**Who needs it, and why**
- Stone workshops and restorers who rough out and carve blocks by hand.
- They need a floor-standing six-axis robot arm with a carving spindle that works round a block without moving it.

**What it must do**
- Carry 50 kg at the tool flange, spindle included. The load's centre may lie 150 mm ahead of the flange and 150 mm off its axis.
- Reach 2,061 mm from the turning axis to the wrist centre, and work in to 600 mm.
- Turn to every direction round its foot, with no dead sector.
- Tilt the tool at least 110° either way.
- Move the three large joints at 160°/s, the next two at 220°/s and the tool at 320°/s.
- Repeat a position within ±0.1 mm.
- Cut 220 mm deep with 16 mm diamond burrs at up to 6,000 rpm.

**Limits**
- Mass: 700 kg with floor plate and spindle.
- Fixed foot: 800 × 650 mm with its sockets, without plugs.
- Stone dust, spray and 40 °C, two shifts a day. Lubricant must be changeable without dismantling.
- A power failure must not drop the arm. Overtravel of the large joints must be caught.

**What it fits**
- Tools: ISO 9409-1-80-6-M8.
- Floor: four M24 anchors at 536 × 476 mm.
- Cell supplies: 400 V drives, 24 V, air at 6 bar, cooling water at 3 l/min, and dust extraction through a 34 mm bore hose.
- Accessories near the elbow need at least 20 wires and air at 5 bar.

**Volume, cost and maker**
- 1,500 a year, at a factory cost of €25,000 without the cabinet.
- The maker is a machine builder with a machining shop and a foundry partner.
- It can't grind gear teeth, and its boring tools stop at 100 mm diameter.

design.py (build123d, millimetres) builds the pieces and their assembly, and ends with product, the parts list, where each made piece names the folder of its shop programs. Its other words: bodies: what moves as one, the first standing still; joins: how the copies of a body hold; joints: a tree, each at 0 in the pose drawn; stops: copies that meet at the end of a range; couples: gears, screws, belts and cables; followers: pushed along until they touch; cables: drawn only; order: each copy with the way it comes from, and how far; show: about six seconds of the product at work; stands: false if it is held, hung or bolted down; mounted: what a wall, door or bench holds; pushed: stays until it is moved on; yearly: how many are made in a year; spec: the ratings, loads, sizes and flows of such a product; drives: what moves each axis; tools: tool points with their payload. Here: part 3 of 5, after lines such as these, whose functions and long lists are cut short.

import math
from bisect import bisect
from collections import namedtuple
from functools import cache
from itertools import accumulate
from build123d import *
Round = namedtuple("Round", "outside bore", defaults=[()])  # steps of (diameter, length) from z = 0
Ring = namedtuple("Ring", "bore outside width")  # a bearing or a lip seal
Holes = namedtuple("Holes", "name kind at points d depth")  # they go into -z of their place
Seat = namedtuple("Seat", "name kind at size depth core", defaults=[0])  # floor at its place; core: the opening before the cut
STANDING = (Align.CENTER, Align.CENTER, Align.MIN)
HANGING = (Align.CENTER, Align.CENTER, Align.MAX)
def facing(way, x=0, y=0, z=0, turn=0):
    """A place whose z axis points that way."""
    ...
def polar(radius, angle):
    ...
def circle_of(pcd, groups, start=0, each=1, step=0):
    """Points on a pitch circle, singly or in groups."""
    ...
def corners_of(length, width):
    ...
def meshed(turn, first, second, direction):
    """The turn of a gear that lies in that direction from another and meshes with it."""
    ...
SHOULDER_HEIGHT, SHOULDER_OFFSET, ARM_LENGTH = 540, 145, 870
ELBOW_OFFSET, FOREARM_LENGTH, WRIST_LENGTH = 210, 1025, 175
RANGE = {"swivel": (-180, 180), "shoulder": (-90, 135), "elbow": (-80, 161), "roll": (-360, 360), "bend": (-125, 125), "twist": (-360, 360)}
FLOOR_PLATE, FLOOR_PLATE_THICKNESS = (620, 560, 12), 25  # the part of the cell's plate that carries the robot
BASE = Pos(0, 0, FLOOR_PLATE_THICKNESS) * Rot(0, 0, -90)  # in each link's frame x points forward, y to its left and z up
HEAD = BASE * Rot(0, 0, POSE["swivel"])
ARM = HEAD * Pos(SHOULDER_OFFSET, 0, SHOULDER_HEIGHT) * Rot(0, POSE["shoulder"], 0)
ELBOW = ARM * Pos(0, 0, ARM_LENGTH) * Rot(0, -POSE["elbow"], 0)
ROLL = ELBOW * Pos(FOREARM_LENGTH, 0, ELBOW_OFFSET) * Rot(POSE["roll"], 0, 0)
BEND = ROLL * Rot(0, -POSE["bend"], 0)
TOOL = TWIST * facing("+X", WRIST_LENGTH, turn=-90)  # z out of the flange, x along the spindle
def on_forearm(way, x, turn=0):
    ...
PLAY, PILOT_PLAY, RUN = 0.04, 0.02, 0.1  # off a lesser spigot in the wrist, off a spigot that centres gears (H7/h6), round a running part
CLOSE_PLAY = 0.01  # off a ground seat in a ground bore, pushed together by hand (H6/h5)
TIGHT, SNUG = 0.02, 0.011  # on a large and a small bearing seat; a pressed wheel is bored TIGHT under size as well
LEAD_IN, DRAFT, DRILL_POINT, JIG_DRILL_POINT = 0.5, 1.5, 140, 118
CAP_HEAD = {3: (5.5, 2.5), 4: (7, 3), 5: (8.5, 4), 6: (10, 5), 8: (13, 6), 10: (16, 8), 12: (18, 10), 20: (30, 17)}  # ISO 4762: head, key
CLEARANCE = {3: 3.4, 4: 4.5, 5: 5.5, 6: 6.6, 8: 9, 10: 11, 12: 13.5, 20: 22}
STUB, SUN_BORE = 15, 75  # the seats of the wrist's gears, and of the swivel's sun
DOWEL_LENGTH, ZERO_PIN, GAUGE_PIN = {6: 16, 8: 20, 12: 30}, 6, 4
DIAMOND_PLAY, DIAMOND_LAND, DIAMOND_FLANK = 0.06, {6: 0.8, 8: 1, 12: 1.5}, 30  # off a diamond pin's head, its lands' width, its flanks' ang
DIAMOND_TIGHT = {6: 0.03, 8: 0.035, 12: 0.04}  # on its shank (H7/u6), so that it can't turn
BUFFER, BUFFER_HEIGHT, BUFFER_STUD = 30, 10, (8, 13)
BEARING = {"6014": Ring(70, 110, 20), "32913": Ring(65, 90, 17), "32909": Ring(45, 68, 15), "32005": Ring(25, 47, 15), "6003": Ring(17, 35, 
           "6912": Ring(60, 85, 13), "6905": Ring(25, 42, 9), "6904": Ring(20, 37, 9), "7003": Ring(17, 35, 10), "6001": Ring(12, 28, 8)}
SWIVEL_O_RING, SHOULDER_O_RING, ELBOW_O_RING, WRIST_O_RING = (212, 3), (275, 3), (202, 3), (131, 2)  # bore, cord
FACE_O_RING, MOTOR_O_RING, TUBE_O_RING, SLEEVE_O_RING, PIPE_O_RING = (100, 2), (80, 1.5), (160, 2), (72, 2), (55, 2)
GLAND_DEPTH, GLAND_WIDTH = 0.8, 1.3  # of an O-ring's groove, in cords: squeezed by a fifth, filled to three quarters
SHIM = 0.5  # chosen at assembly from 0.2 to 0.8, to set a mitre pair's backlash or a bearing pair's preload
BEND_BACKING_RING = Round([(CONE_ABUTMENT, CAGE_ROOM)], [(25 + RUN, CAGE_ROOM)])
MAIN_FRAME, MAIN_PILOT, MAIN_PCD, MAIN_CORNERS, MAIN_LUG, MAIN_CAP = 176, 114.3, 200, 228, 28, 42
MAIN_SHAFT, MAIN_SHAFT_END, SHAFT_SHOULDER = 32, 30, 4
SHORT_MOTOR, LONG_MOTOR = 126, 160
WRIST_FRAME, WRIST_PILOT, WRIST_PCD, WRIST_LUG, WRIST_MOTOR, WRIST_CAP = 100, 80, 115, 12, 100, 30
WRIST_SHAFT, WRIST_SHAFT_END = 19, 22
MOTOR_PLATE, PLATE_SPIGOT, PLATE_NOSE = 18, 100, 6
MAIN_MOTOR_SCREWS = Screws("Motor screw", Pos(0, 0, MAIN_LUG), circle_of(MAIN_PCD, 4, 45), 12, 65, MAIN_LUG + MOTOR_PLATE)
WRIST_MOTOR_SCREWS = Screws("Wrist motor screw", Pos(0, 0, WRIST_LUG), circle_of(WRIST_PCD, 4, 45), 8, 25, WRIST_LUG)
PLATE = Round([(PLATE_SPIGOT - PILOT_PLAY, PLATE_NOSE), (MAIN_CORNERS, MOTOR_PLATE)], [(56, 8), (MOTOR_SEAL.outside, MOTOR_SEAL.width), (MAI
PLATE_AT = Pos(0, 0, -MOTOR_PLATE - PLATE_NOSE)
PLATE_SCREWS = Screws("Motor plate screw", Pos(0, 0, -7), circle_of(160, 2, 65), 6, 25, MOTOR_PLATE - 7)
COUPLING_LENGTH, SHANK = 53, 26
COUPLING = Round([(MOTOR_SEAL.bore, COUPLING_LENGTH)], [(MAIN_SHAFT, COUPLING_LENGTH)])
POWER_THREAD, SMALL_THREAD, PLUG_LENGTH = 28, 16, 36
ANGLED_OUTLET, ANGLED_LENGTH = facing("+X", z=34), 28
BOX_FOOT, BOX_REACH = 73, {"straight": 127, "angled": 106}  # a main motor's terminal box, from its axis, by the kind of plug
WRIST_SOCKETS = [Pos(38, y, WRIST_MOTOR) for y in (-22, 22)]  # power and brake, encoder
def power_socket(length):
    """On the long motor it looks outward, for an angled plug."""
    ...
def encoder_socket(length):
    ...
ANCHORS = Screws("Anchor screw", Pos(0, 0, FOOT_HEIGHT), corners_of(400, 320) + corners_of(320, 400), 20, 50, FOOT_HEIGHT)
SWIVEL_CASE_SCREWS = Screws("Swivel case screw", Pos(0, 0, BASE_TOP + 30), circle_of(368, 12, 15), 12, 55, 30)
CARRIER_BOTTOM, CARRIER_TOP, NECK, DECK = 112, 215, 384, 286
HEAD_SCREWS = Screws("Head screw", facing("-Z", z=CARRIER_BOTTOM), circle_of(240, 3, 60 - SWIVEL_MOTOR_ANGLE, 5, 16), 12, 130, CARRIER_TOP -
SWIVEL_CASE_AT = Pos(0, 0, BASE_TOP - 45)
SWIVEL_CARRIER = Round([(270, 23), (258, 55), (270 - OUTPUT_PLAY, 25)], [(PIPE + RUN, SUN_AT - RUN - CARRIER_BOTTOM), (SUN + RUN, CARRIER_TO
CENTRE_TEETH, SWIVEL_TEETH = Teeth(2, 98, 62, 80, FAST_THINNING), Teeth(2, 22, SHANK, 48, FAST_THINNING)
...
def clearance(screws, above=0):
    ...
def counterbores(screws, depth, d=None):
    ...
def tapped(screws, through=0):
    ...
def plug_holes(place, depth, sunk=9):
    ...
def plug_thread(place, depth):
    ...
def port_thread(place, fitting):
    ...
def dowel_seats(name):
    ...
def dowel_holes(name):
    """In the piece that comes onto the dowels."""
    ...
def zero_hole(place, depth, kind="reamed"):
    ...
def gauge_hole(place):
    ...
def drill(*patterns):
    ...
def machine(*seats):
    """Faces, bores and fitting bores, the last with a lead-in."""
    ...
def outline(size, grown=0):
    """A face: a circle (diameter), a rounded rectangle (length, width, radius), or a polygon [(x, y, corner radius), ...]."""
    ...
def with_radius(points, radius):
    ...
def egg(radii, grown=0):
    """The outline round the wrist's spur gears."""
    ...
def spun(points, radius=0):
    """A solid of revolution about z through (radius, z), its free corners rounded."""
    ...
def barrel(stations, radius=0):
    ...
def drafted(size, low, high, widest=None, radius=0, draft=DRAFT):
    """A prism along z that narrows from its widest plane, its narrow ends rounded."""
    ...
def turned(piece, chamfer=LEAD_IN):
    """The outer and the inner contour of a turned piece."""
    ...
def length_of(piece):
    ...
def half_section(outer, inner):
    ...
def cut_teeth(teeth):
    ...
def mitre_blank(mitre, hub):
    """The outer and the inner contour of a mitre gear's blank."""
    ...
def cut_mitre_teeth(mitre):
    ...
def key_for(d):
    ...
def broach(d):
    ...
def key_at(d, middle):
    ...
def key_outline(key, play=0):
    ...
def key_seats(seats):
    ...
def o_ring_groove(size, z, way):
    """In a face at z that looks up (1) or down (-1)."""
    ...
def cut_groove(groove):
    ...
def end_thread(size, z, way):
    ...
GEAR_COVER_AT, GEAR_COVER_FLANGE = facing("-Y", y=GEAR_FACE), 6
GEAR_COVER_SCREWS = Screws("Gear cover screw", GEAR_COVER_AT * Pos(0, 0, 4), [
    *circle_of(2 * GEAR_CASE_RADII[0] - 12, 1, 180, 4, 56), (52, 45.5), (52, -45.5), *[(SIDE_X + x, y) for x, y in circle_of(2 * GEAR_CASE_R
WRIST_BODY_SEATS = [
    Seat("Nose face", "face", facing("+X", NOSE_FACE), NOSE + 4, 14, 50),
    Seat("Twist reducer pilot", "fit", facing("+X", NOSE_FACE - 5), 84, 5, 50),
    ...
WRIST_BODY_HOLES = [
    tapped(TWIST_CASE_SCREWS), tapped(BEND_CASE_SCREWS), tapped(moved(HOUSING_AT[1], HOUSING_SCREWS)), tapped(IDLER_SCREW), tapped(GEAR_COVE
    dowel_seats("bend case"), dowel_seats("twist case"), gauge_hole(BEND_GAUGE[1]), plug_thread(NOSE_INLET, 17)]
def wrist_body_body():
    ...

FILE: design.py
@cache
def wrist_body_room():
    """The fork's gap, which clears the wrist base through the whole bend, and the gear rooms."""
    angle = 180 - RANGE["bend"][1]
    tip, (x, z) = FORK_CLEAR / math.sin(math.radians(angle)), polar(110, angle)
    with BuildPart() as room:
        with BuildSketch(facing("+Y", y=SMALL_SIDE - CHEEK_GAP)):
            Polygon((tip, 0), (tip + x, z), (-95, z), (-95, -z), (tip + x, -z), align=None)
            Circle(60)
        extrude(amount=LARGE_SIDE - SMALL_SIDE + 2 * CHEEK_GAP)
        add(facing("+Y") * barrel([(114, 0), (114, LARGE_CHEEK_FACE + 20)]))
        add(facing("-Y") * barrel([(68, 0), (68, 80)]))
        extrude(facing("-Y", y=GEAR_FLOOR - 2) * egg(GEAR_ROOM_RADII), 40)
        add(facing("-Y", SIDE_X) * barrel([(38, 0), (38, 80)]))
        add(facing("+X") * barrel([(26, SIDE_X - 24), (50, SIDE_X - 9), (50, NOSE_FACE + 24)]))
        with BuildPart():  # the bridge is cored out round the side shaft's boss
            extrude(facing("+Y", y=-42) * outline([(tip + 10, 0, 6), (tip + 52, 60, 2), (NOSE_FACE - 14, 60, 2), (NOSE_FACE - 14, -60, 2), (tip + 52, -60, 2)]), 100)
            add(facing("+X") * barrel([(108, 0), (108, NOSE_FACE)]), mode=Mode.INTERSECT)
            add(facing("-Y", SIDE_X) * barrel([(64, 8), (64, 80)]), mode=Mode.SUBTRACT)
    return room.part


def make_wrist_body():
    with BuildPart() as fork:
        add(wrist_body_body())
        add(wrist_body_room(), mode=Mode.SUBTRACT)
        machine(*WRIST_BODY_SEATS)
        drill(*WRIST_BODY_HOLES)
    return fork.part


GEAR_COVER_PLUG = Pos(SIDE_X - 24, 12, 17)
GEAR_COVER_HOLES = [*[seen_from(GEAR_COVER_AT, holes) for holes in (counterbores(GEAR_COVER_SCREWS, 4), clearance(GEAR_COVER_SCREWS))], *plug_holes(GEAR_COVER_PLUG, 7)]


def gear_cover_body(stock=0):
    with BuildPart() as casting:
        loft([Pos(0, 0, z) * egg(GEAR_CASE_RADII, grown) for z, grown in ((-stock, stock / 20), (GEAR_COVER_FLANGE, -0.3))], ruled=True)
        loft([Pos(0, 0, z) * egg(GEAR_CASE_RADII, grown) for z, grown in ((GEAR_COVER_FLANGE, -11), (18, -21))], ruled=True)
    return casting.part


def gear_cover_room(stock=0):
    with BuildPart() as room:
        loft([Pos(0, 0, z) * egg(GEAR_ROOM_RADII, grown) for z, grown in ((-stock, stock - 1), (11, -12))], ruled=True)
    return room.part


def make_gear_cover():
    with BuildPart() as cover:
        add(gear_cover_body())
        add(gear_cover_room(), mode=Mode.SUBTRACT)
        drill(*GEAR_COVER_HOLES)
    return cover.part


# ---------------------------------------------------------------- main drives
PLATE_HOLES = [seen_from(PLATE_AT, holes) for holes in (clearance(MAIN_MOTOR_SCREWS, -MAIN_LUG), clearance(PLATE_SCREWS), counterbores(PLATE_SCREWS, 7))]


def gear(blank, teeth, bore=0, shank=(), groove=None):
    """A spur gear with a keyway through its bore, or a key seat in its shank."""
    with BuildPart() as wheel:
        revolve(half_section(*turned(blank)))
        cut_teeth(teeth)
        if bore:
            broach(bore)
        if groove:
            cut_groove(groove)
        key_seats(shank)
    return wheel.part


def make_motor_plate():
    with BuildPart() as plate:
        revolve(half_section(*turned(PLATE)))
        Box(MAIN_FRAME, MAIN_FRAME, 2 * length_of(PLATE), mode=Mode.INTERSECT)
        drill(*PLATE_HOLES)
    return plate.part


def make_motor_coupling():
    with BuildPart() as coupling:
        revolve(half_section(*turned(COUPLING)))
        broach(MAIN_SHAFT)
    return coupling.part


SHANK_KEY, CENTRE_KEY = [(MAIN_SHAFT, SHANK / 2)], [(SUN_BORE, 24)]


def make_swivel_input_gear():
    return gear(SWIVEL_GEAR, SWIVEL_TEETH, shank=SHANK_KEY)


def make_shoulder_input_gear():
    return gear(SHOULDER_GEAR, SHOULDER_TEETH, shank=SHANK_KEY)


def make_elbow_input_gear():
    return gear(ELBOW_GEAR, ELBOW_TEETH, shank=SHANK_KEY)


def make_centre_gear():
    return gear(CENTRE_GEAR, CENTRE_TEETH, shank=CENTRE_KEY)


def make_cable_pipe():
    with BuildPart() as pipe:
        revolve(half_section(*turned(CABLE_PIPE)))
        cut_groove(PIPE_GROOVE)
    return pipe.part


# ---------------------------------------------------------------- wrist drive
DRIVE_HOUSING_HOLES = [seen_from(DRIVE_HOUSING_AT, clearance(DRIVE_HOUSING_SCREWS))]


def make_pinion(axis):
    return gear(PINION[axis], PINION_TEETH[axis], WRIST_SHAFT)


def make_wheel(axis):
    return gear(WHEEL[axis], WHEEL_TEETH[axis], WHEEL[axis].bore[-1][0], groove=CUP_GROOVE if axis == "roll" else None)

def make_shaft(axis):
    with BuildPart() as shaft:
        revolve(half_section(*turned(SHAFT[axis])))
        key_seats(SHAFT_KEYS[axis])
        if axis == "twist":
            drill(end_thread(5, length_of(SHAFT[axis]), "+Z"))
    return shaft.part


def make_drive_housing():
    with BuildPart() as housing:
        revolve(half_section(*turned(DRIVE_HOUSING)))
        drill(*DRIVE_HOUSING_HOLES)
    return housing.part


# ---------------------------------------------------------------- wrist gearing
SLEEVE_HOLES = [seen_from(SLEEVE_AT, holes) for holes in (clearance(WRIST_SCREWS, -14), dowel_seats("wrist"), dowel_seats("roll output")._replace(kind="jig reamed"))]
HOUSING_HOLES = [clearance(HOUSING_SCREWS)]
BEND_COVER_PLUG = Pos(0, 0, BEND_COVER[-1][1])
BEND_COVER_HOLES = [seen_from(BEND_COVER_AT, clearance(BEND_CASE_SCREWS._replace(grip=BEND_COVER[1][1]))), plug_thread(BEND_COVER_PLUG, 6)]


def mitre_gear(mitre, hub):
    with BuildPart() as wheel:
        revolve(half_section(*mitre_blank(mitre, hub)))
        cut_mitre_teeth(mitre)
        broach(hub.bore[0][0])
    return wheel.part


def make_bend_mitre_pinion():
    with BuildPart() as pinion:
        add(mitre_gear(LARGE_MITRE, BEND_PINION))
        cut_groove(PINION_GROOVE)
        with Locations((0, 0, PINION_FLATS_AT)), PolarLocations(PINION_FLATS / 2, 2, 90):
            Box(10, 40, PINION_FLATS_WIDTH, align=(Align.MIN, Align.CENTER, Align.MIN), mode=Mode.SUBTRACT)
    return pinion.part


def make_bend_mitre_wheel():
    return mitre_gear(LARGE_MITRE, BEND_WHEEL)


def make_twist_mitre():
    return mitre_gear(SMALL_MITRE, TWIST_MITRE)


def make_spur_gear(name):
    if name == "idler":
        return gear(SPUR[name], SPUR_TEETH[name], groove=IDLER_GROOVE)
    return gear(SPUR[name], SPUR_TEETH[name], SPUR[name].bore[0][0])


def make_wrist_sleeve():
    with BuildPart() as sleeve:
        revolve(half_section(*turned(SLEEVE)))
        drill(*SLEEVE_HOLES)
    return sleeve.part


def make_bearing_housing():
    with BuildPart() as housing:
        revolve(half_section(*turned(HOUSING)))
        drill(*HOUSING_HOLES)
    return housing.part


def make_cross_shaft():
    with BuildPart() as shaft:
        revolve(half_section(*turned(CROSS_SHAFT)))
        key_seats(CROSS_KEYS)
        drill(end_thread(5, 0, "-Z"), end_thread(5, length_of(CROSS_SHAFT), "+Z"))
    return shaft.part


def make_idler_post():
    with BuildPart() as post:
        revolve(half_section(*turned(IDLER_POST)))
    return post.part


def bend_cover_section():
    d, depth = BEND_COVER_ROOM
    return [(d / 2, z) for d, z in BEND_COVER], [(d / 2, 0), (d / 2, depth), (0, depth), (0, BEND_COVER[-1][1])]


def make_bend_cover():
    with BuildPart() as cover:
        revolve(half_section(*bend_cover_section()))
        drill(*BEND_COVER_HOLES)
    return cover.part


def spacer_ring(size, chamfer=LEAD_IN):
    with BuildPart() as spacer:
        revolve(half_section(*turned(size, chamfer)))
    return spacer.part


def make_bearing_spacer():
    return spacer_ring(BEARING_SPACER)


def make_pinion_spacer():
    return spacer_ring(PINION_SPACER)


def make_bend_backing_ring():
    return spacer_ring(BEND_BACKING_RING, chamfer=0)


def make_cup_shim():
    return spacer_ring(CUP_SHIM, chamfer=0)


# ---------------------------------------------------------------- sheet metal
def screw_holes(place, screws):
    return [((place.inverse() * screws.at * Pos(*point)).position, CLEARANCE[screws.size]) for point in screws.points]


def cut_plate(size, thickness, openings, threads=()):
    """A flat plate with its openings (place, outline) and its tapped holes."""
    with BuildPart() as plate:
        with BuildSketch():
            add(outline(size))
            for place, opening in openings:
                add(Pos(*tuple(place)[:2]) * outline(opening), mode=Mode.SUBTRACT)
        extrude(amount=thickness)
        if threads:
            drill(*threads)
    return plate.part


def fine_threads(points, d):
    return Holes("Fine threads", "tapped through", Pos(0, 0, SOCKET_SHEET), points, d, SOCKET_SHEET)


PANEL_HOLES = [*[seen_from(PANEL_AT, tapped(screws, SOCKET_SHEET)) for screws in (SOCKET_SCREWS, BATTERY_PLATE_SCREWS)], fine_threads([USER_INLET], USER_THREAD), fine_threads([AIR_INLET], AIR_THREAD)]
FLOOR_PLATE_HOLES = [moved(Pos(0, 0, FLOOR_PLATE_THICKNESS), holes) for holes in (tapped(ANCHORS, FLOOR_PLATE_THICKNESS), dowel_seats("base")._replace(kind="reamed through", depth=FLOOR_PLATE_THICKNESS))]
FLOOR_OPENING = 280  # the driver's way to the head screws
FLOOR_BOLT_HOLES = Holes("Floor bolt holes", "through", Pos(0, 0, FLOOR_PLATE_THICKNESS), corners_of(FLOOR_PLATE[0] - 84, FLOOR_PLATE[1] - 84), 26, FLOOR_PLATE_THICKNESS)
BRACKET_HOLES = [seen_from(BRACKET_AT, holes) for holes in (clearance(BRACKET_SCREWS), tapped(moved(BASE_CLAMP, LONG_CLAMP_SCREWS), GUARD_SHEET))]
USER_PLATE_HOLES = [fine_threads(USER_OUTLETS, USER_THREAD), fine_threads([AIR_OUTLET], AIR_THREAD)]
BATTERY_PLATE_HOLES = [seen_from(BATTERY_PLATE_AT, tapped(screws, THICK_SHEET)) for screws in (BATTERY_SCREWS, BOARD_SCREWS._replace(grip=BOARD_THICKNESS + SPACER))]


def make_floor_plate():
    return cut_plate(FLOOR_PLATE, FLOOR_PLATE_THICKNESS, [((0, 0), FLOOR_OPENING), *[(point, FLOOR_BOLT_HOLES.d) for point in FLOOR_BOLT_HOLES.points]], FLOOR_PLATE_HOLES)


def make_connector_plate():
    return cut_plate(PANEL, SOCKET_SHEET, [*screw_holes(PANEL_AT, PANEL_SCREWS), *[(size.spot, (SOCKET_CUT_OUT, size.cut_out, 3)) for size in SOCKETS.values()], (BATTERY_SPOT, BATTERY_WINDOW)], PANEL_HOLES)


def make_battery_plate():
    return cut_plate(BATTERY_PLATE, THICK_SHEET, screw_holes(BATTERY_PLATE_AT, BATTERY_PLATE_SCREWS), BATTERY_PLATE_HOLES)


def make_battery_board():
    return cut_plate(BOARD, BOARD_THICKNESS, [(point, 3.2) for point in BOARD_SCREWS.points])


def make_base_cover():
    return cut_plate(BASE_COVER, THICK_SHEET, screw_holes(COVER_DOOR_AT, HAND_SCREWS), [seen_from(COVER_DOOR_AT, tapped(HINGE_SCREWS, THICK_SHEET))])


def make_cover_seal():
    return cut_plate(BASE_COVER, COVER_SEAL, [*screw_holes(COVER_SEAL_AT, HAND_SCREWS), ((-10, 12), (58, 172, 14))])


def make_arm_cover():
    return cut_plate(ARM_COVER, THIN_SHEET, screw_holes(ARM_COVER_AT, ARM_COVER_SCREWS))


def make_user_plate():
    return cut_plate(with_radius(USER_PLATE, 14), SOCKET_SHEET, screw_holes(USER_PLATE_AT, USER_PLATE_SCREWS) + screw_holes(USER_PLATE_AT, USER_EARTH_SCREW), USER_PLATE_HOLES)


def make_hose_shelf():
    return cut_plate(with_radius(SHELF, 5), SHELF_THICKNESS, screw_holes(SHELF_AT, SHELF_SCREWS) + screw_holes(SHELF_AT, CLIP_SCREWS))


def make_plug_guard():
    outer = GUARD_RADIUS + GUARD_SHEET
    with BuildPart() as guard:
        with BuildSketch(Plane.XZ) as angle:
            Polygon((0, 0), (GUARD_FOOT, 0), (GUARD_FOOT, GUARD_SHEET), (GUARD_SHEET, GUARD_SHEET), (GUARD_SHEET, 2 * outer), (0, 2 * outer), align=None)
            fillet(angle.vertices().sort_by_distance((0, 0))[0], outer)
            fillet(angle.vertices().sort_by_distance((GUARD_SHEET, GUARD_SHEET))[0], GUARD_RADIUS)
        extrude(amount=GUARD_WIDTH / 2, both=True)
        extrude(Plane.YZ * outline([(-GUARD_WIDTH / 2, outer, 0), (GUARD_WIDTH / 2, outer, 0), *GUARD]), GUARD_SHEET)
        drill(seen_from(GUARD_AT, clearance(GUARD_SCREWS)))
    return guard.part


def make_clamp_bracket():
    foot, width, leg = BRACKET
    with BuildPart() as bracket:
        with BuildSketch(Plane.XZ) as angle:
            Polygon((0, 0), (foot, 0), (foot, GUARD_SHEET), (GUARD_SHEET, GUARD_SHEET), (GUARD_SHEET, leg), (0, leg), align=None)
            fillet(angle.vertices().sort_by_distance((0, 0))[0], GUARD_RADIUS + GUARD_SHEET)
            fillet(angle.vertices().sort_by_distance((GUARD_SHEET, GUARD_SHEET))[0], GUARD_RADIUS)
        extrude(amount=width / 2, both=True)
        drill(*BRACKET_HOLES)
    return bracket.part


VALVE_COVER_AT = VALVE_SCREWS.at * Pos(0, 0, -VALVE_COVER[2])
INLET_HOLE = seen_from(VALVE_COVER_AT, Holes("Inlet hole", "through", VALVE_INLET * Pos(0, 0, 2 * THIN_SHEET), [(0, 0)], VALVE_COVER_HOLE, THIN_SHEET))


def make_valve_cover():
    length, width, height = VALVE_COVER
    with BuildPart() as cover:
        with BuildSketch(Plane.YZ):
            RectangleRounded(width, 2 * height, BEND_RADIUS + THIN_SHEET)
            RectangleRounded(width - 2 * THIN_SHEET, 2 * (height - THIN_SHEET), BEND_RADIUS, mode=Mode.SUBTRACT)
            Rectangle(width, height, align=(Align.CENTER, Align.MAX), mode=Mode.SUBTRACT)
        extrude(amount=length / 2, both=True)
        drill(clearance(VALVE_SCREWS._replace(at=Pos(0, 0, height), grip=THIN_SHEET)), INLET_HOLE)
    return cover.part


# ---------------------------------------------------------------- spindle mount
TOOL_PLATE_SEATS = [Seat("Flange pilot", "fit", facing("-Z"), 100, TOOL_RECESS)]  # ISO 9409-1-80-6-M8
TOOL_PLATE_HOLES = [counterbores(TOOL_SCREWS, TOOL_PLATE_TOP - TOOL_SCREWS.grip), clearance(TOOL_SCREWS), tapped(SPINDLE_SCREWS), tapped(VALVE_SCREWS), tapped(SHELF_SCREWS),
                    dowel_seats("tool"), dowel_seats("spindle")]
SHROUD_SEATS = [Seat("Port face", "bore", PORT_AT * Pos(0, 0, 4), 36, 8), Seat("Port", "fit", PORT_AT * Pos(0, 0, -8), 30, 12)]
SHROUD_HOLES = [Holes("Set screw thread", "tapped through", at * Pos(0, 0, 4), [(0, 0)], 8, 25) for at in SHROUD_SCREWS]


def make_spindle_plate():
    with BuildPart() as plate:
        extrude(Pos(TOOL_PLATE_X, 0, -TOOL_RECESS) * outline(TOOL_PLATE), TOOL_RECESS + TOOL_PLATE_TOP)
        machine(*TOOL_PLATE_SEATS)
        drill(*TOOL_PLATE_HOLES)
    return plate.part


def make_dust_shroud():
    with BuildPart() as shroud:
        revolve(half_section(*turned(SHROUD, chamfer=1)))
        machine(*SHROUD_SEATS)
        drill(*SHROUD_HOLES)
    return shroud.part


def make_hose_nipple():
    with BuildPart() as nipple:
        revolve(half_section(*turned(NIPPLE)))
    return nipple.part


# ---------------------------------------------------------------- bought: motors
def add_socket(place, thread):
    add(place * barrel([(thread + 6, -6), (thread + 6, 2), (thread, 2), (thread, 14)]))


@cache
def make_main_stator(length):
    """A servo motor's case: flange, octagonal body, finned brake housing, encoder cap and two sockets."""
    with BuildPart() as stator:
        Box(MAIN_FRAME, MAIN_FRAME, MAIN_LUG, align=STANDING)
        Cylinder(MAIN_CORNERS / 2, MAIN_LUG, align=STANDING, mode=Mode.INTERSECT)
        Cylinder((MAIN_PILOT - PILOT_PLAY) / 2, 3, align=HANGING)
        with BuildSketch() as octagon:
            RegularPolygon(MAIN_FRAME / 2 - 3, 8, major_radius=False, rotation=22.5)
            fillet(octagon.vertices(), 12)
        extrude(amount=length - 44)
        add(barrel([(162, MAIN_LUG), (162, length)], 10))
        with Locations(*[(x, y, length) for x in range(-33, 34, 6) for y in (-66, 66)]):
            Box(3, 48, 30, mode=Mode.SUBTRACT)
        for pcd, size in ((126, 6), (84, 4)):  # the screws of the end bell and of the encoder cap
            add([Pos(*point, length - 1) * make_screw(size, 6) for point in circle_of(pcd, 4, 45)])
        add(barrel([(72, length - 12), (70, length + MAIN_CAP)], 8))
        add(Pos(28, 0) * drafted((58, 48, 6), length - 10, length + 38, radius=3))
        reach = BOX_REACH["angled" if length == LONG_MOTOR else "straight"]
        add(Pos((BOX_FOOT + reach) / 2, 0) * drafted((reach - BOX_FOOT, 44, 5), length - 50, length - 3, radius=3))
        add_socket(power_socket(length), POWER_THREAD)
        add_socket(encoder_socket(length), SMALL_THREAD)
        add(barrel([(d + RUN, z + way * RUN) for d, z, way in rotor_steps(length, 40, 96)]), mode=Mode.SUBTRACT)
        drill(clearance(MAIN_MOTOR_SCREWS))
    return stator.part


def rotor_steps(length, journal, core):
    """Diameter, station and the way each face looks: journal, magnet core, brake disc and encoder disc."""
    discs = ((core, 16, length - 48), (1.25 * core, length - 30, length - 24), (journal + 12, length + 12, length + 15))
    steps = [(journal, -SHAFT_SHOULDER, -1)]
    for d, start, end in discs:
        steps += [(journal, start, -1), (d, start, -1), (d, end, 1), (journal, end, 1)]
    return steps[:-1]


@cache
def make_rotor(length, shaft, shaft_end, core, thread):
    with BuildPart() as rotor:
        add(barrel([(shaft - CLOSE_PLAY, -shaft_end), (shaft - CLOSE_PLAY, -SHAFT_SHOULDER), *[(d, z) for d, z, _ in rotor_steps(length, shaft + 8, core)]]))
        add(key_at(shaft, -(shaft_end + SHAFT_SHOULDER) / 2) * Pos(0, 0, -RUN) * make_key(key_for(shaft)))
        drill(end_thread(thread, -shaft_end, "-Z"))
    return rotor.part


def make_wrist_stator():
    with BuildPart() as stator:
        extrude(outline((WRIST_FRAME, WRIST_FRAME, 5)), WRIST_LUG)
        Cylinder((WRIST_PILOT - PILOT_PLAY) / 2, 3, align=HANGING)
        with BuildSketch():
            Rectangle(WRIST_FRAME - 2, WRIST_FRAME - 2)
            with Locations(*corners_of(WRIST_FRAME - 12, WRIST_FRAME - 12)):
                RectangleRounded(23, 23, 8, mode=Mode.SUBTRACT)
        extrude(amount=WRIST_MOTOR)
        with Locations(*[Rot(0, 0, angle) * Pos(WRIST_FRAME / 2, y, 46) for angle in range(0, 360, 90) for y in (-20, 0, 20)]):
            Box(6, 5, 60, mode=Mode.SUBTRACT)
        add(barrel([(64, WRIST_MOTOR - 10), (62, WRIST_MOTOR + WRIST_CAP)], 6))
        for place in WRIST_SOCKETS:
            add_socket(place, SMALL_THREAD)
        add(barrel([(d + RUN, z + way * RUN) for d, z, way in rotor_steps(WRIST_MOTOR, WRIST_SHAFT + 8, 50)]), mode=Mode.SUBTRACT)
        drill(clearance(WRIST_MOTOR_SCREWS))
    return stator.part


@cache
def make_plug(thread):
    with BuildPart() as plug:
        revolve(half_section(*turned(Round([(thread + 7, 14), (thread + 2, PLUG_LENGTH - 22), (thread - 2, 8)], [(thread, 12.5), (0, PLUG_LENGTH - 12.5)]), chamfer=1)))
    return plug.part


def make_angled_plug():
    with BuildPart() as plug:
        add(make_plug(POWER_THREAD))
        add(barrel([(POWER_THREAD + 3, 16), (POWER_THREAD + 3, ANGLED_OUTLET.position.Z + 17)], 3))
        add(ANGLED_OUTLET * barrel([(POWER_THREAD - 3, 0), (POWER_THREAD - 3, ANGLED_LENGTH)], 1))
    return plug.part


# ---------------------------------------------------------------- bought: reducers
STAGES = {"shoulder": SHOULDER_STAGE, "elbow": ELBOW_STAGE, "bend": BEND_STAGE, "twist": TWIST_STAGE}
STAGE_AT = {"shoulder": HEAD * SHOULDER_CARRIER_AT * SHOULDER_STAGE.at, "elbow": ARM * ELBOW_CARRIER_AT * ELBOW_STAGE.at, "bend": ROLL * BEND_CARRIER_AT * BEND_STAGE.at,
            "twist": TOOL * TWIST_OUTPUT_AT * TWIST_STAGE.at}
CASE_AT = {"shoulder": ARM * SHOULDER_CASE_AT, "elbow": ELBOW * ELBOW_CASE_AT, "bend": BEND * BEND_CASE_AT, "twist": BEND * TWIST_CASE_AT}
FIRST_STAGE = {"shoulder": (SHOULDER_TEETH, SHOULDER_CRANK), "elbow": (ELBOW_TEETH, ELBOW_CRANK)}
INPUT_TURN = {"shoulder": 180, "elbow": -90}
CRANKS = {axis: [STAGE_AT[axis] * facing("+Z", *point, -CRANK_JOURNAL, meshed(INPUT_TURN[axis], *gears, 0)) for point in circle_of(STAGES[axis].circle, 3)] for axis, gears in FIRST_STAGE.items()}


def throws(axis, x=0):
    """The places of two opposed eccentrics, as the pin ring stands."""
    stage, pin = STAGES[axis], (STAGE_AT[axis].inverse() * CASE_AT[axis]).x_axis.direction
    return [STAGE_AT[axis] * Pos(x, 0) * facing("+Z", *polar(stage.throw, stage.pins * math.degrees(math.atan2(pin.Y, pin.X)) + 180 * k), stage.disc * k, 180 * k) for k in (0, 1)]


def crank_bores(axis):
    stage, length = STAGES[axis], FIRST_STAGE[axis][1].start
    return Holes("Crank bores", "flat", stage.at * Pos(0, 0, length - CRANK_JOURNAL), circle_of(stage.circle, 3), CRANK_SHAFT + RUN, length + RUN)


def holes_in(place, *patterns):
    return [seen_from(place, holes) for holes in patterns]


REDUCER_HOLES = {
    "Swivel case": holes_in(SWIVEL_CASE_AT, counterbores(SWIVEL_CASE_SCREWS, 14, 32), clearance(SWIVEL_CASE_SCREWS)),
    "Swivel carrier": holes_in(Pos(0, 0, CARRIER_BOTTOM), clearance(HEAD_SCREWS), dowel_holes("swivel"), plug_thread(SWIVEL_DRAIN, 10), Holes("Grease way", "through", SWIVEL_DRAIN, [(0, 0)], 9, HEAD_SCREWS.grip)),
    "Shoulder case": holes_in(SHOULDER_CASE_AT, tapped(SHOULDER_CASE_SCREWS), dowel_holes("shoulder case")),
    "Shoulder carrier": [*holes_in(SHOULDER_CARRIER_AT, tapped(SHOULDER_CARRIER_SCREWS), dowel_holes("shoulder carrier")), crank_bores("shoulder")],
    "Elbow case": holes_in(ELBOW_CASE_AT, clearance(ELBOW_CASE_SCREWS), dowel_holes("elbow case"), zero_hole(ELBOW_CASE_SCREWS.at * Pos(0, ELBOW_ZERO), 10)),
    "Elbow carrier": [*holes_in(ELBOW_CARRIER_AT, tapped(ARM_SCREWS), dowel_holes("elbow carrier")), crank_bores("elbow")],
    "Roll case": holes_in(ROLL_CASE_AT, clearance(ROLL_CASE_SCREWS), dowel_holes("roll case"), plug_thread(ROLL_OUTLET, 25), gauge_hole(ROLL_GAUGE[0])),
    "Roll output": holes_in(ROLL_OUTPUT_AT, tapped(WRIST_SCREWS, ROLL_OUTPUT.outside[-1][1]), dowel_holes("roll output"), gauge_hole(ROLL_GAUGE[1])),
    "Bend case": holes_in(BEND_CASE_AT, clearance(BEND_CASE_SCREWS), dowel_holes("bend case")),
    "Bend carrier": holes_in(BEND_CARRIER_AT, clearance(BEND_CARRIER_SCREWS), dowel_holes("bend carrier")),
    "Bend input": [end_thread(5, 0, "-Z")],
    "Twist case": holes_in(TWIST_CASE_AT, clearance(TWIST_CASE_SCREWS), dowel_holes("twist case"), plug_thread(NOSE_OUTLET, 16), gauge_hole(TWIST_GAUGE)),
    "Twist output": holes_in(TWIST_OUTPUT_AT, tapped(TOOL_SCREWS), dowel_holes("tool")._replace(depth=14), Holes("Small dowel hole", "reamed", Pos(), [(-TOOL_PCD / 2, 0)], 6, 10)),
    "Twist input": [end_thread(5, 0, "-Z")]}


def make_reducer_part(steps, name="", groove=None, keyed=False):
    with BuildPart() as part:
        revolve(half_section(*turned(steps)))
        if name:
            drill(*REDUCER_HOLES[name])
        if groove:
            o_ring_groove(*groove)
        if keyed and steps.bore:
            broach(steps.bore[0][0])
        elif keyed:
            key_seats(CROSS_KEYS[:1])
    return part.part


def make_pin_case(axis, *case):
    stage = STAGES[axis]
    with BuildPart() as ring:
        add(make_reducer_part(*case))
        with Locations((CASE_AT[axis].inverse() * STAGE_AT[axis] * Pos(0, 0, stage.disc)).position), PolarLocations(stage.ring / 2, stage.pins):
            Cylinder(stage.pin / 2, 2 * stage.disc)
    return ring.part


def make_carrier(axis, *flanges):
    """Two flanges, joined by posts that pass through the cycloid discs."""
    stage = STAGES[axis]
    with BuildPart() as carrier:
        add(make_reducer_part(*flanges))
        with BuildSketch(stage.at * Pos(0, 0, -RUN)):
            Circle(stage.ring)
            with PolarLocations(stage.circle / 2, 3 if axis in CRANKS else stage.holes, 60):
                Circle(stage.hole / 2 - stage.throw - RUN, mode=Mode.SUBTRACT)
        extrude(amount=2 * (stage.disc + RUN), mode=Mode.SUBTRACT)
    return carrier.part


def make_crank(axis):
    teeth = FIRST_STAGE[axis][1]
    with BuildPart() as crank:
        revolve(half_section(*turned(Round([(CRANK_SHAFT, teeth.start), (teeth.module * (teeth.count + 2), teeth.end - teeth.start)]))))
        with Locations(*[CRANKS[axis][0].inverse() * place for place in throws(axis, STAGES[axis].circle / 2)]):
            Cylinder(STAGES[axis].hole / 2, STAGES[axis].disc, align=STANDING)
        cut_teeth(teeth)
    return crank.part


def make_eccentric_shaft(axis, steps, place):
    with BuildPart() as shaft:
        add(make_reducer_part(steps, f"{axis.title()} input", keyed=True))
        with Locations(*[place.inverse() * throw for throw in throws(axis)]):
            Cylinder(STAGES[axis].bore / 2, STAGES[axis].disc, align=STANDING)
    return shaft.part

@cache
def make_cycloid_disc(axis):
    stage, lobes = STAGES[axis], STAGES[axis].pins - 1

    def flank(angle):
        pin, throw = Vector(*polar(stage.ring / 2, angle)), Vector(*polar(stage.throw, stage.pins * angle))
        return pin - throw - (pin - throw * stage.pins).normalized() * (stage.pin / 2 + RUN)

    with BuildPart() as disc:
        with BuildSketch(Plane.XY.offset(DISC_GAP / 2)):
            with BuildLine():
                for lobe in range(lobes):
                    Spline(*[flank(360 * (lobe + k / 24) / lobes) for k in range(25)])
            make_face()
            Circle((stage.bore + RUN) / 2, mode=Mode.SUBTRACT)
            with PolarLocations(stage.circle / 2, stage.holes):
                Circle((stage.hole + RUN) / 2, mode=Mode.SUBTRACT)
        extrude(amount=stage.disc - DISC_GAP)
    return disc.part


# ---------------------------------------------------------------- bought: standard parts
@cache
def make_screw(size, length, headless=False):
    head, key = (size, size / 2) if headless else CAP_HEAD[size]
    top = 0 if headless else size
    with BuildPart() as screw:
        add(barrel([(size - 1, -length), (size, 0.5 - length), (size, 0), *([] if headless else [(head, 0), (head, 0.9 * size), (0.9 * head, size)])]))
        with BuildSketch(Plane.XY.offset(top)):
            RegularPolygon(key / 2, 6, major_radius=False)
        extrude(amount=-0.55 * size, mode=Mode.SUBTRACT)
    return screw.part


@cache
def make_ring(size):
    with BuildPart() as ring:
        Cylinder(size.outside / 2, size.width, align=STANDING)
        Hole(size.bore / 2)
    return ring.part


@cache
def make_bearing(name, outer):
    """One ring of a bearing."""
    bore, outside, width = BEARING[name]
    land, bead, play = bore / 2 + (outside - bore) / 6, (outside - bore) / 7, 0.03 * outer
    with BuildPart() as ring:
        with BuildSketch(Plane.XZ):
            with BuildLine():
                back = (outside if outer else bore) / 2
                Polyline((land + play, width / 4 - play), (land + play, 0), (back, 0), (back, width), (land + play, width), (land + play, 3 * width / 4 + play))
                ThreePointArc((land + play, 3 * width / 4 + play), (land + play + min(bead, width / 4), width / 2), (land + play, width / 4 - play))
            make_face()
        revolve()
    return ring.part


@cache
def make_lip_seal(size):  # DIN 3760
    r, outer, width = size.bore / 2, size.outside / 2, size.width
    wall = min(1.5, (outer - r) / 4)
    with BuildPart() as seal:
        add(spun([(r + 1, 0), (outer, 0), (outer, width), (outer - wall, width), (outer - wall, 2), (r + 1 + wall, 2), (r + 0.5 + wall, width - 1), (r + 0.5, width - 1), (r - 0.2, width - 2.5)]))
    return seal.part


@cache
def make_o_ring(size):
    with BuildPart() as ring:
        Torus(sum(size) / 2, size[1] / 2)
    return ring.part


@cache
def make_key(size):
    with BuildPart() as key:
        extrude(key_outline(size, TIGHT), size.height)
    return key.part


def make_lock_nut():
    with BuildPart() as nut:
        add(barrel([(43, 0), (LOCK_NUT.outside, 2), (LOCK_NUT.outside, 8), (45, 8), (45, LOCK_NUT.width)]))
        Hole(LOCK_NUT.bore / 2)
        with PolarLocations(LOCK_NUT.outside / 2, 4):
            Box(5, 6, 20, mode=Mode.SUBTRACT)
    return nut.part


@cache
def make_panel_nut(thread):
    with BuildPart() as nut:
        with BuildSketch():
            RegularPolygon(0.6 * thread, 6, major_radius=False, rotation=30)
            Circle(thread / 2, mode=Mode.SUBTRACT)
        extrude(amount=-3)
    return nut.part


def make_circlip(groove, lug):  # DIN 472
    r = groove.floor / 2
    with BuildPart() as clip:
        with BuildSketch():
            Circle(r)
            with Locations((0.03 * r, 0)):
                Circle(0.85 * r, mode=Mode.SUBTRACT)
            Polygon((0, 0), polar(2 * r, -18), polar(2 * r, 18), align=None, mode=Mode.SUBTRACT)
            with Locations(*[polar(r - lug / 2 - 0.3, angle) for angle in (-18, 18)]):
                Circle(lug / 2)
                Circle(lug / 5, mode=Mode.SUBTRACT)
        extrude(amount=groove.width - RUN)
    return clip.part


def make_earth_lug():  # DIN 46234
    with BuildPart() as lug:
        extrude(Pos(6, 0) * outline((23, 11, 5)), EARTH_SCREW.grip)
        add(facing("+X", 10, 0, 4.2) * barrel([(8, 0), (8, 7)]))
        Hole(CLEARANCE[EARTH_SCREW.size] / 2)
    return lug.part


def make_grease_plug():
    with BuildPart() as plug:
        add(barrel([(10, -6), (10, 2)]))
        with BuildSketch(Plane.XY.offset(2)):
            RegularPolygon(2.5, 6, major_radius=False)
        extrude(amount=-4, mode=Mode.SUBTRACT)
    return plug.part


@cache
def make_clamp_half(size):  # DIN 3015-1
    screws = CLAMP_SCREWS if size == CLAMP["arm"] else LONG_CLAMP_SCREWS
    with BuildPart() as clamp:
        extrude(outline((CLAMP_WIDTH, size.length, 4)), size.height / 2)
        Cylinder(size.bore / 2, 2 * CLAMP_WIDTH, rotation=(0, 90, 0), mode=Mode.SUBTRACT)
        drill(*holes_in(Pos(0, 0, size.height / 2), counterbores(screws, size.height - screws.grip), clearance(screws)))
    return clamp.part


@cache
def make_dowel(d):  # ISO 2338
    return make_reducer_part(Round([(d, DOWEL_LENGTH[d])]))


@cache
def make_diamond_pin(d):
    """Its round shank is pressed in. Its head is relieved along x, and bears on two lands."""
    half, slope = DOWEL_LENGTH[d] / 2, math.tan(math.radians(DIAMOND_FLANK))
    tip = (d + DIAMOND_LAND[d] / slope) / 2
    with BuildPart() as pin:
        revolve(half_section(*turned(Round([(d + DIAMOND_TIGHT[d], half), (d - DIAMOND_PLAY, half)]))))
        with BuildSketch(Plane.XY.offset(half)):
            Circle(d)
            Polygon((tip * slope, 0), (0, tip), (-tip * slope, 0), (0, -tip), align=None, mode=Mode.SUBTRACT)
        extrude(amount=half, mode=Mode.SUBTRACT)
    return pin.part


def make_buffer():
    d, length = BUFFER_STUD
    with BuildPart() as buffer:
        add(barrel([(d - 1, -length), (d, 0.5 - length), (d, 0), (BUFFER, 0), (BUFFER, BUFFER_HEIGHT - 2), (BUFFER - 4, BUFFER_HEIGHT)]))
    return buffer.part


def make_cover_hinge():
    """A cranked hinge, drawn shut. Its barrel stands beside the door's edge."""
    with BuildPart() as leaves:
        with BuildSketch(Plane.YZ):
            with Locations((98, COVER_TOP)):
                Circle(3)
            Polygon((98.5, 0), (118, 0), (118, THIN_SHEET), (100.5, THIN_SHEET), (100.5, COVER_TOP), (98.5, COVER_TOP), align=None)
            Polygon((70, COVER_TOP), (98, COVER_TOP), (98, COVER_TOP + THIN_SHEET), (70, COVER_TOP + THIN_SHEET), align=None)
        extrude(amount=45, both=True)
        drill(*holes_in(BASE_COVER_AT, clearance(BASE_COVER_SCREWS), clearance(HINGE_SCREWS)))
    return leaves.part


@cache
def make_hand_screw():  # DIN 464
    d, length = HAND_SCREWS.size, HAND_SCREWS.length
    with BuildPart() as screw:
        add(barrel([(d - 1, -length), (d, 0.5 - length), (d, 0), (10, 0), (10, 4), (20, 4), (20, 11.5)]))
    return screw.part


def make_shoulder_screw():  # ISO 7379
    with BuildPart() as screw:
        add(barrel([(LEVER_SCREW.size, -LEVER_SCREW.length), (LEVER_SCREW.size, -LEVER_SCREW.grip), (LEVER_PIVOT, -LEVER_SCREW.grip), (LEVER_PIVOT, 0), (24, 0), (24, 10), (22, 11)]))
        with BuildSketch(Plane.XY.offset(11)):
            RegularPolygon(4, 6, major_radius=False)
        extrude(amount=-6, mode=Mode.SUBTRACT)
    return screw.part


def make_cable_socket(size):
    """A bulkhead housing with its insert and two locking levers."""
    with BuildPart() as socket:
        extrude(outline((44, size.screws + 11, 4)), 4)
        extrude(outline((42, size.housing, 5)), 28)
        extrude(outline((SOCKET_CUT_OUT - 2, size.cut_out - 6, 2)), -INSERT_DEPTH)
        extrude(Pos(0, 0, 28) * outline((SOCKET_CUT_OUT - 2, size.cut_out - 4, 2)), -10, mode=Mode.SUBTRACT)
        with Locations(*[(x, y, 20) for x, y in corners_of(45, size.housing - 37)]):
            Box(4, 14, 26)
        drill(Holes("Screw holes", "through", Pos(0, 0, 4), corners_of(SOCKET_ROWS, size.screws), CLEARANCE[4], 4))
    return socket.part


def make_capped_fitting(thread, cap, height):
    with BuildPart() as fitting:
        revolve(half_section(*[[(r, z - 10) for r, z in side] for side in turned(Round([(thread, 10), (thread + 7, 4), (thread + 2, height - 20), (cap, 16)]), chamfer=1.5)]))
    return fitting.part


def make_spacer():
    with BuildPart() as spacer:
        with BuildSketch():
            RegularPolygon(2.75, 6, major_radius=False)
        extrude(amount=SPACER)
        Cylinder(1.5, THICK_SHEET, align=HANGING)
        with Locations((0, 0, SPACER)):
            Hole(1.5, 6)
    return spacer.part


def make_battery():
    with BuildPart() as battery:
        extrude(outline((66, 12, 4)), 3)
        add(drafted((50, 32, 3), 0, 17, radius=2))
        drill(seen_from(BATTERY_AT, clearance(BATTERY_SCREWS)))
    return battery.part


# ---------------------------------------------------------------- bought: spindle, burr and hose
SPINDLE_SHAFT = [(30, SPINDLE_REAR + 16, -1), (30, SPINDLE_REAR + 36, -1), (56, SPINDLE_REAR + 36, -1), (56, 20, 1), (44, 20, 1), (44, NOSE_END + 1, 1)]
TAPER = [(18, NOSE_END - 47), (31.75, NOSE_END + 1)]  # ISO 7388 size 30
TERMINAL_BOX = Pos(-38, 0, TOOL_PLATE_TOP + SPINDLE)
SPINDLE_CONNECTOR, GLAND, AIR_FITTING, COOLANT_FITTING = (20, 24, 16), (10, 14, 20), (8, 11, 18), (10, 14, 20)  # thread, diameter, length
CONNECTOR_THREAD, CONNECTOR_COLLAR = 23, 4
SPINDLE_PLUG = Round([(27, 14), (25, 14), (20, 8)], [(CONNECTOR_THREAD, 12.5), (0, PLUG_LENGTH - 12.5)])
JACKET, JACKET_START, COOLANT_BORE, COOLANT_PORT = Ring(76, 86, 104), -96, 6, 18  # the water jacket round the stator
SPINDLE_SEAMS = (-84, 32)  # of the rear and the front cap
CONNECTOR_AT, *SPINDLE_PORTS = [TERMINAL_BOX * facing("-X", -44, y, z) for y, z in ((5, 16), (30, 16), (-18, 9), (-23, 23), (-33, 12))]
COOLANT_FITTINGS, AIR_FITTINGS = SPINDLE_PORTS[:2], [*SPINDLE_PORTS[2:], VALVE_INLET, VALVE_OUTLET]  # feed, return; tool release, sealing air, and the valve's two
SPINDLE_THREADS = [port_thread(CONNECTOR_AT, SPINDLE_CONNECTOR), *[port_thread(at, COOLANT_FITTING) for at in COOLANT_FITTINGS], *[port_thread(at, AIR_FITTING) for at in AIR_FITTINGS[:2]]]
VALVE_THREADS = [port_thread(VALVE_LEAD, GLAND), *[port_thread(at, AIR_FITTING) for at in AIR_FITTINGS[2:]]]


@cache
def make_fitting(thread, d, length, bore=0):
    with BuildPart() as fitting:
        add(barrel([(thread, -6), (thread, 0), (d - 2, 0), (d - 2, length / 2), (d, length / 2), (d, length - 4), (d - 3, length - 3), (d - 3, length)]))
        with BuildSketch():
            RegularPolygon(d / 2, 6, major_radius=False)
        extrude(amount=length / 4)
        if bore:
            Hole(bore / 2)
    return fitting.part


def make_spindle_connector():
    thread, flats, length = SPINDLE_CONNECTOR
    with BuildPart() as socket:
        add(barrel([(thread, -6), (thread, 0), (CONNECTOR_THREAD, 0), (CONNECTOR_THREAD, length)]))
        with BuildSketch():
            RegularPolygon(flats / 2, 6, major_radius=False)
        extrude(amount=CONNECTOR_COLLAR)
    return socket.part


def coolant_way():
    """From each port down into the jacket. A rib between the two sends the water round."""
    with BuildPart() as water:
        add(SPINDLE_AT * Pos(0, 0, JACKET_START) * make_ring(JACKET))
        with Locations(SPINDLE_AT.position):
            Box(4 * JACKET.width, COOLANT_BORE, SPINDLE, align=STANDING, mode=Mode.SUBTRACT)
        for port in COOLANT_FITTINGS:
            x, y, z = (port * Pos(0, 0, -COOLANT_PORT)).position
            floor = SPINDLE_AT.position.Z + math.sqrt((JACKET.bore / 2) ** 2 - y ** 2)
            add(port * barrel([(COOLANT_BORE + 2, -COOLANT_PORT - COOLANT_BORE), (COOLANT_BORE + 2, 0)]))
            add(Pos(x, y) * barrel([(COOLANT_BORE, floor), (COOLANT_BORE, z)]))
    return water.part


def make_spindle_body():
    with BuildPart() as spindle:
        with BuildSketch(SPINDLE_AT * Pos(0, 0, SPINDLE_REAR)) as square:
            Rectangle(SPINDLE, SPINDLE)
            chamfer(square.vertices(), 8)
        extrude(amount=SPINDLE_FRONT - SPINDLE_REAR)
        chamfer(spindle.edges().group_by(Axis.X)[-1], 6)
        with BuildSketch(*[SPINDLE_AT * Pos(0, 0, x) for x in SPINDLE_SEAMS]):
            add(square.sketch_local)
            offset(amount=-1, mode=Mode.SUBTRACT)
        extrude(amount=-1, mode=Mode.SUBTRACT)
        add(SPINDLE_AT * barrel([(90, 0), (90, SPINDLE_FRONT + 6), (SPINDLE_NOSE, SPINDLE_FRONT + 8), (SPINDLE_NOSE, NOSE_END)]))
        add(TERMINAL_BOX * drafted((88, 88, 5), -4, 32, radius=3, draft=0))
        for y in (-48, 48):  # the terminal box's ears and screws
            add(TERMINAL_BOX * Pos(24, y) * drafted((14, 9, 3), -8, 6, draft=0))
            add(TERMINAL_BOX * Pos(24, y, 6) * make_screw(4, 6))
        add(SPINDLE_AT * barrel([(d + RUN, z + way * RUN) for d, z, way in SPINDLE_SHAFT]), mode=Mode.SUBTRACT)
        add(coolant_way(), mode=Mode.SUBTRACT)
        drill(clearance(SPINDLE_SCREWS), dowel_holes("spindle"), *SPINDLE_THREADS)
    return spindle.part


def make_spindle_shaft():
    with BuildPart() as shaft:
        add(barrel([(d, z) for d, z, _ in SPINDLE_SHAFT]))
        add(barrel([(12, TAPER[0][1] - 22), (12, TAPER[0][1]), *TAPER]), mode=Mode.SUBTRACT)
    return shaft.part


def make_tool_holder():
    with BuildPart() as holder:
        add(barrel([(12, TAPER[0][1] - 20), (12, TAPER[0][1]), *TAPER, (31.75, NOSE_END + 3), (76, NOSE_END + 3), (76, 212), (70, 213), (70, 216), (80, 217), (80, 234), (76, 236), (28, 236), (24, CHUCK_END)]))
        add(barrel([(BURR, CHUCK_END - 40), (BURR, CHUCK_END)]), mode=Mode.SUBTRACT)
        drill(*[Holes("Spanner hole", "flat", Rot(0, 0, angle) * facing("+X", r, 0, z), [(0, 0)], 5, 6) for r, z in ((38, 205), (40, 226)) for angle in range(0, 360, 90)])
    return holder.part


def make_burr():
    with BuildPart() as burr:
        add(barrel([(BURR + TIGHT, CHUCK_END - 40), (BURR + TIGHT, BURR_END)], 3))
        with Locations((0, 0, CHUCK_END + 12)), PolarLocations(BURR / 2, 6):
            Cylinder(1.6, BURR_END, align=STANDING, mode=Mode.SUBTRACT)
    return burr.part


def carried(points, ways):
    """Places along a path that don't twist."""
    across, places = Vector(1, 1, 1), []
    for point, forward in zip(points, ways):
        across = (across - forward * across.dot(forward)).normalized()
        places.append(Plane(point, x_dir=across, z_dir=forward).location)
    return places


def make_hose():
    """A spiral-ribbed suction hose, as it hangs from the shroud."""
    mouth = SHROUD_AT * PORT_AT
    path = FilletPolyline((mouth * Pos(0, 0, 14)).position, (mouth * Pos(0, 0, 74)).position, *HOSE_RUN, radius=HOSE_BEND).wire()
    count = round(2 * path.length / HOSE_RIB)
    places = carried(*zip(*[(path @ (k / count), path % (k / count)) for k in range(count + 1)]))
    skins = [Shell.make_loft([place * Wire.make_circle(d / 2 - rib * (k % 2)) for k, place in enumerate(places)], ruled=True) for d, rib in ((HOSE, RIB_HEIGHT), (HOSE_BORE, 0))]
    ends = [place * Face(Wire.make_circle(HOSE / 2 - RIB_HEIGHT * (k % 2)), [Wire.make_circle(HOSE_BORE / 2)]) for k, place in ((0, places[0]), (count, places[-1]))]
    return Solid(Shell([*skins[0].faces(), *skins[1].faces(), *ends]))


def make_hose_clip():
    """A pipe ring with a threaded boss."""
    reach = -HOSE_RUN[1][1] - TOOL_PLATE[1] / 2 - SHELF_THICKNESS
    with BuildPart() as clip:
        Cylinder(5, reach, align=STANDING)
        with Locations(facing("+X", z=reach)):
            Cylinder(HOSE / 2 + 1.2, 12)
            Cylinder(HOSE / 2 - 0.2, 12, mode=Mode.SUBTRACT)
        Cylinder(CLIP_SCREWS.size / 2, reach - HOSE / 2 - 1, align=STANDING, mode=Mode.SUBTRACT)
    return clip.part


def make_hose_band():  # DIN 3017
    with BuildPart() as band:
        Cylinder(HOSE / 2 + 0.4, 9, align=STANDING)
        add(facing("+X", -10, HOSE / 2 + 3.5, 4.5) * barrel([(8, 0), (8, 16), (7, 16), (7, 23)]))
        Hole(HOSE / 2 - 0.4)
    return band.part


def make_lead_clip():  # DIN 3016
    with BuildPart() as clip:
        extrude(Pos(0, 4) * outline((LEAD_CLIP_WIDTH, 20, 1)), LEAD_CLIP_FOOT)
        Hole(CLEARANCE[VALVE_SCREWS.size] / 2)
        with Locations(LEAD_CLIP_EYE):
            Cylinder(SPINDLE_LEAD / 2 + 2, LEAD_CLIP_WIDTH)
            Cylinder(SPINDLE_LEAD / 2 - 0.2, LEAD_CLIP_WIDTH, mode=Mode.SUBTRACT)
    return clip.part


def make_valve_block():
    with BuildPart() as valves:
        extrude(outline((*VALVE[:2], 3)), VALVE[2])
        drill(*holes_in(VALVE_AT, clearance(VALVE_SCREWS), *VALVE_THREADS))
    return valves.part


# ---------------------------------------------------------------- places in the product
LINKS = {"base": BASE, "head": HEAD, "lower arm": ARM, "forearm": ELBOW, "wrist base": ROLL, "wrist body": BEND, "flange": TOOL}


def fitted(screws, *places):
    return [place * screws.at * Pos(*point, screws.washer) * make_screw(screws.size, screws.length) for place in places for point in screws.points]


def washers_under(screws, place, size):
    return [place * screws.at * Pos(*point) * make_ring(size) for point in screws.points]


def pins_sized(d, kind):
    pin = make_dowel(d) if kind == "dowel" else make_diamond_pin(d)
    return [LINKS[dowels.link] * dowels.at * Pos(x, y, -DOWEL_LENGTH[d] / 2) * Rot(0, 0, math.degrees(math.atan2(y, x))) * pin
            for dowels in DOWELS.values() if dowels.d == d for x, y in dowels.points[PIN_POINTS[kind]]]


def clamp_halves(kind):
    return [place * facing(way, z=CLAMP[kind].height / 2) * make_clamp_half(CLAMP[kind]) for place in CLAMPS[kind] for way in ("-Z", "+Z")]


def keys_on(place, seats):
    return [place * key_at(d, middle) * make_key(key_for(d)) for d, middle in seats]


def along(place, distance):
    return place * Pos(0, 0, distance)


MAIN_AXES, WRIST_AXES = ("swivel", "shoulder", "elbow"), ("roll", "bend", "twist")
MOTORS = {"swivel": HEAD * SWIVEL_MOTOR_AT, "shoulder": HEAD * SHOULDER_MOTOR_AT, "elbow": ELBOW * ELBOW_MOTOR_AT, **{axis: ELBOW * at for axis, at in WRIST_MOTOR_AT.items()}}
MOTOR_LENGTH = {"swivel": SHORT_MOTOR, "shoulder": LONG_MOTOR, "elbow": SHORT_MOTOR}
ROTORS = {"swivel": HEAD * SWIVEL_ROTOR_AT, "shoulder": MOTORS["shoulder"], "elbow": ARM * facing("+Y", 0, ELBOW_BOSS + MOTOR_PLATE, ARM_LENGTH),
          **{axis: ELBOW * at * facing("-Z", z=-SHAFT_SHOULDER) for axis, at in PINION_AT.items()}}
POWER_PLUGS = {axis: along(at * (power_socket(MOTOR_LENGTH[axis]) if axis in MAIN_AXES else WRIST_SOCKETS[0]), 2) for axis, at in MOTORS.items()}
ENCODER_PLUGS = {axis: along(at * (encoder_socket(MOTOR_LENGTH[axis]) if axis in MAIN_AXES else WRIST_SOCKETS[1]), 2) for axis, at in MOTORS.items()}
SHAFTS = {axis: ELBOW * on_forearm("+X", x, SHAFT_TURN[axis]) for axis, x in SHAFT_AT.items()}
WHEELS = {axis: ELBOW * on_forearm("+X", x, SHAFT_TURN[axis]) for axis, x in WHEEL_AT.items()}
SHAFT_TIP, MITRE_FACE = TWIST_MITRE_BACK - CROSS_SHAFT.outside[0][1], TWIST_MITRE_BACK - SHIM - TWIST_MITRE.bore[0][1]  # from the apex
CROSS = ROLL * facing("-Y", turn=CROSS_TURN)
SIDE = BEND * facing("-Y", SIDE_X, turn=SIDE_TURN)
IDLER = BEND * IDLER_AT * Rot(0, 0, IDLER_TURN)
BEND_APEX = ELBOW * on_forearm("+X", FOREARM_LENGTH, SHAFT_TURN["bend"])
BEND_IN = ROLL * facing("+Y", turn=180 / LARGE_MITRE.count)
BEND_TIP = BEND_WHEEL_BACK - BEND_INPUT.outside[0][1]
TWIST_IN = BEND * facing("+X", SIDE_X, turn=-TWIST_INPUT_TURN)
APEXES = [ELBOW * on_forearm("-X", FOREARM_LENGTH, -SHAFT_TURN["twist"]), CROSS, SIDE, TWIST_IN]  # z points from the apex to each small mitre gear
TURNED_OVER = facing("-Z")
SMALL_WASHERS = [*[along(apex, MITRE_FACE) * TURNED_OVER for apex in APEXES], along(BEND_IN, BEND_WHEEL_BACK - SHIM - BEND_WHEEL.bore[0][1]) * TURNED_OVER, along(CROSS, -GEAR_FACE), along(SIDE, -GEAR_FACE)]
HOUSINGS = [ROLL * HOUSING_AT[0], BEND * HOUSING_AT[1]]
BEARINGS = {
    "6014": [HEAD * Pos(0, 0, CENTRE_BEARING_AT)], "32913": [ELBOW * DRIVE_HOUSING_AT], "32909": [along(ELBOW * DRIVE_HOUSING_AT, length_of(DRIVE_HOUSING) - BEARING["32909"].width)],
    "32005": [along(WHEELS["roll"], CUPS_AT + k * BEARING["32005"].width) for k in (0, 1)], "6003": [SHAFTS["twist"]],
    "6808": [along(ROLL * SLEEVE_AT, z) for z in (93, 140)], "6002": [along(APEXES[0], TWIST_BEARING_AT)], "6912": [along(CROSS, -GEAR_FLOOR - BEARING["6912"].width)],
    "6905": [ROLL * BEND_CARRIER_AT], "6904": [BEND * TWIST_CASE_AT], "7003": [along(housing, z) for housing in HOUSINGS for z in (CROSS_COLLAR, 30)], "6001": [along(IDLER, 10)]}
CLAMPS = {"head": [HEAD * HEAD_CLAMP], "base": [BASE * BASE_CLAMP], "arm": [*[ARM * at for at in ARM_CLAMPS], ELBOW * ELBOW_CLAMP]}
# Inlet and outlet of each grease room: swivel 2 and 3, shoulder 4 and 1, elbow 5 and 6, wrist drive 7 and 8, roll 9 and 10, bend 12 and 11, twist 13 and 14
GREASE_PLUGS = [*[HEAD * at for at in (*HEAD_PLUGS, SWIVEL_DRAIN)], *[ARM * at for at in ARM_PLUGS], *[ELBOW * at for at in (*ELBOW_PLUGS, TUBE_AT * TUBE_PLUG, ROLL_OUTLET)],
                *[BEND * at for at in (GEAR_COVER_AT * GEAR_COVER_PLUG, BEND_COVER_AT * BEND_COVER_PLUG, NOSE_INLET, NOSE_OUTLET)]]
BUFFERS, ELBOW_STOPPERS = [HEAD * at for at in SHOULDER_BUFFERS], [ELBOW * at for at in STOPPERS]
BASE_SOCKETS = {kind: BASE * PANEL_FACE * Pos(*size.spot) for kind, size in SOCKETS.items()}
USER_SOCKETS = [BASE * PANEL_FACE * Pos(*USER_INLET), *[ELBOW * USER_PLATE_AT * Pos(*spot, SOCKET_SHEET) for spot in USER_OUTLETS]]
AIR_PORTS = [BASE * PANEL_FACE * Pos(*AIR_INLET), ELBOW * USER_PLATE_AT * Pos(*AIR_OUTLET, SOCKET_SHEET)]
IDLER_GEAR, PORT = along(IDLER, GEAR_FLOOR - GEAR_FACE - length_of(SPUR["idler"])), TOOL * SHROUD_AT * PORT_AT
GEAR_SCREW = {"swivel": (8, 50), "shoulder": (8, 130), "elbow": (8, 140)}


def rings(name, outer):
    return [place * make_bearing(name, outer) for place in BEARINGS[name]]


def in_groove(place, size, z, way):
    return along(place, z - way * GLAND_DEPTH * size[1] / 2) * make_o_ring(size)


if __name__ == "__main__":
    grooves = {"swivel": (SWIVEL_O_RING, length_of(SWIVEL_CARRIER), 1), "shoulder": (SHOULDER_O_RING, 60, 1), "shoulder carrier": (SWIVEL_O_RING, 0, -1),
               "elbow": (ELBOW_O_RING, ELBOW_CASE.outside[0][1], -1), "roll": (WRIST_O_RING, 40, -1), "bend": (WRIST_O_RING, length_of(BEND_CASE), 1),
               "elbow carrier": (FACE_O_RING, length_of(ELBOW_CARRIER), 1), "roll output": (FACE_O_RING, length_of(ROLL_OUTPUT), 1), "twist": (FACE_O_RING, 4, -1)}
    motor_plate, coupling, wrist_stator, twist_mitre = make_motor_plate(), make_motor_coupling(), make_wrist_stator(), make_twist_mitre()
    housing, cross_shaft, shoulder_crank, elbow_crank = make_bearing_housing(), make_cross_shaft(), make_crank("shoulder"), make_crank("elbow")
    buffer, grease_plug, bend_backing_ring, spacer, hose_clip = make_buffer(), make_grease_plug(), make_bend_backing_ring(), make_spacer(), make_hose_clip()
    user_socket, air_port, bearing_spacer = make_capped_fitting(USER_THREAD, 30, 26), make_capped_fitting(AIR_THREAD, 30, 30), make_bearing_spacer()
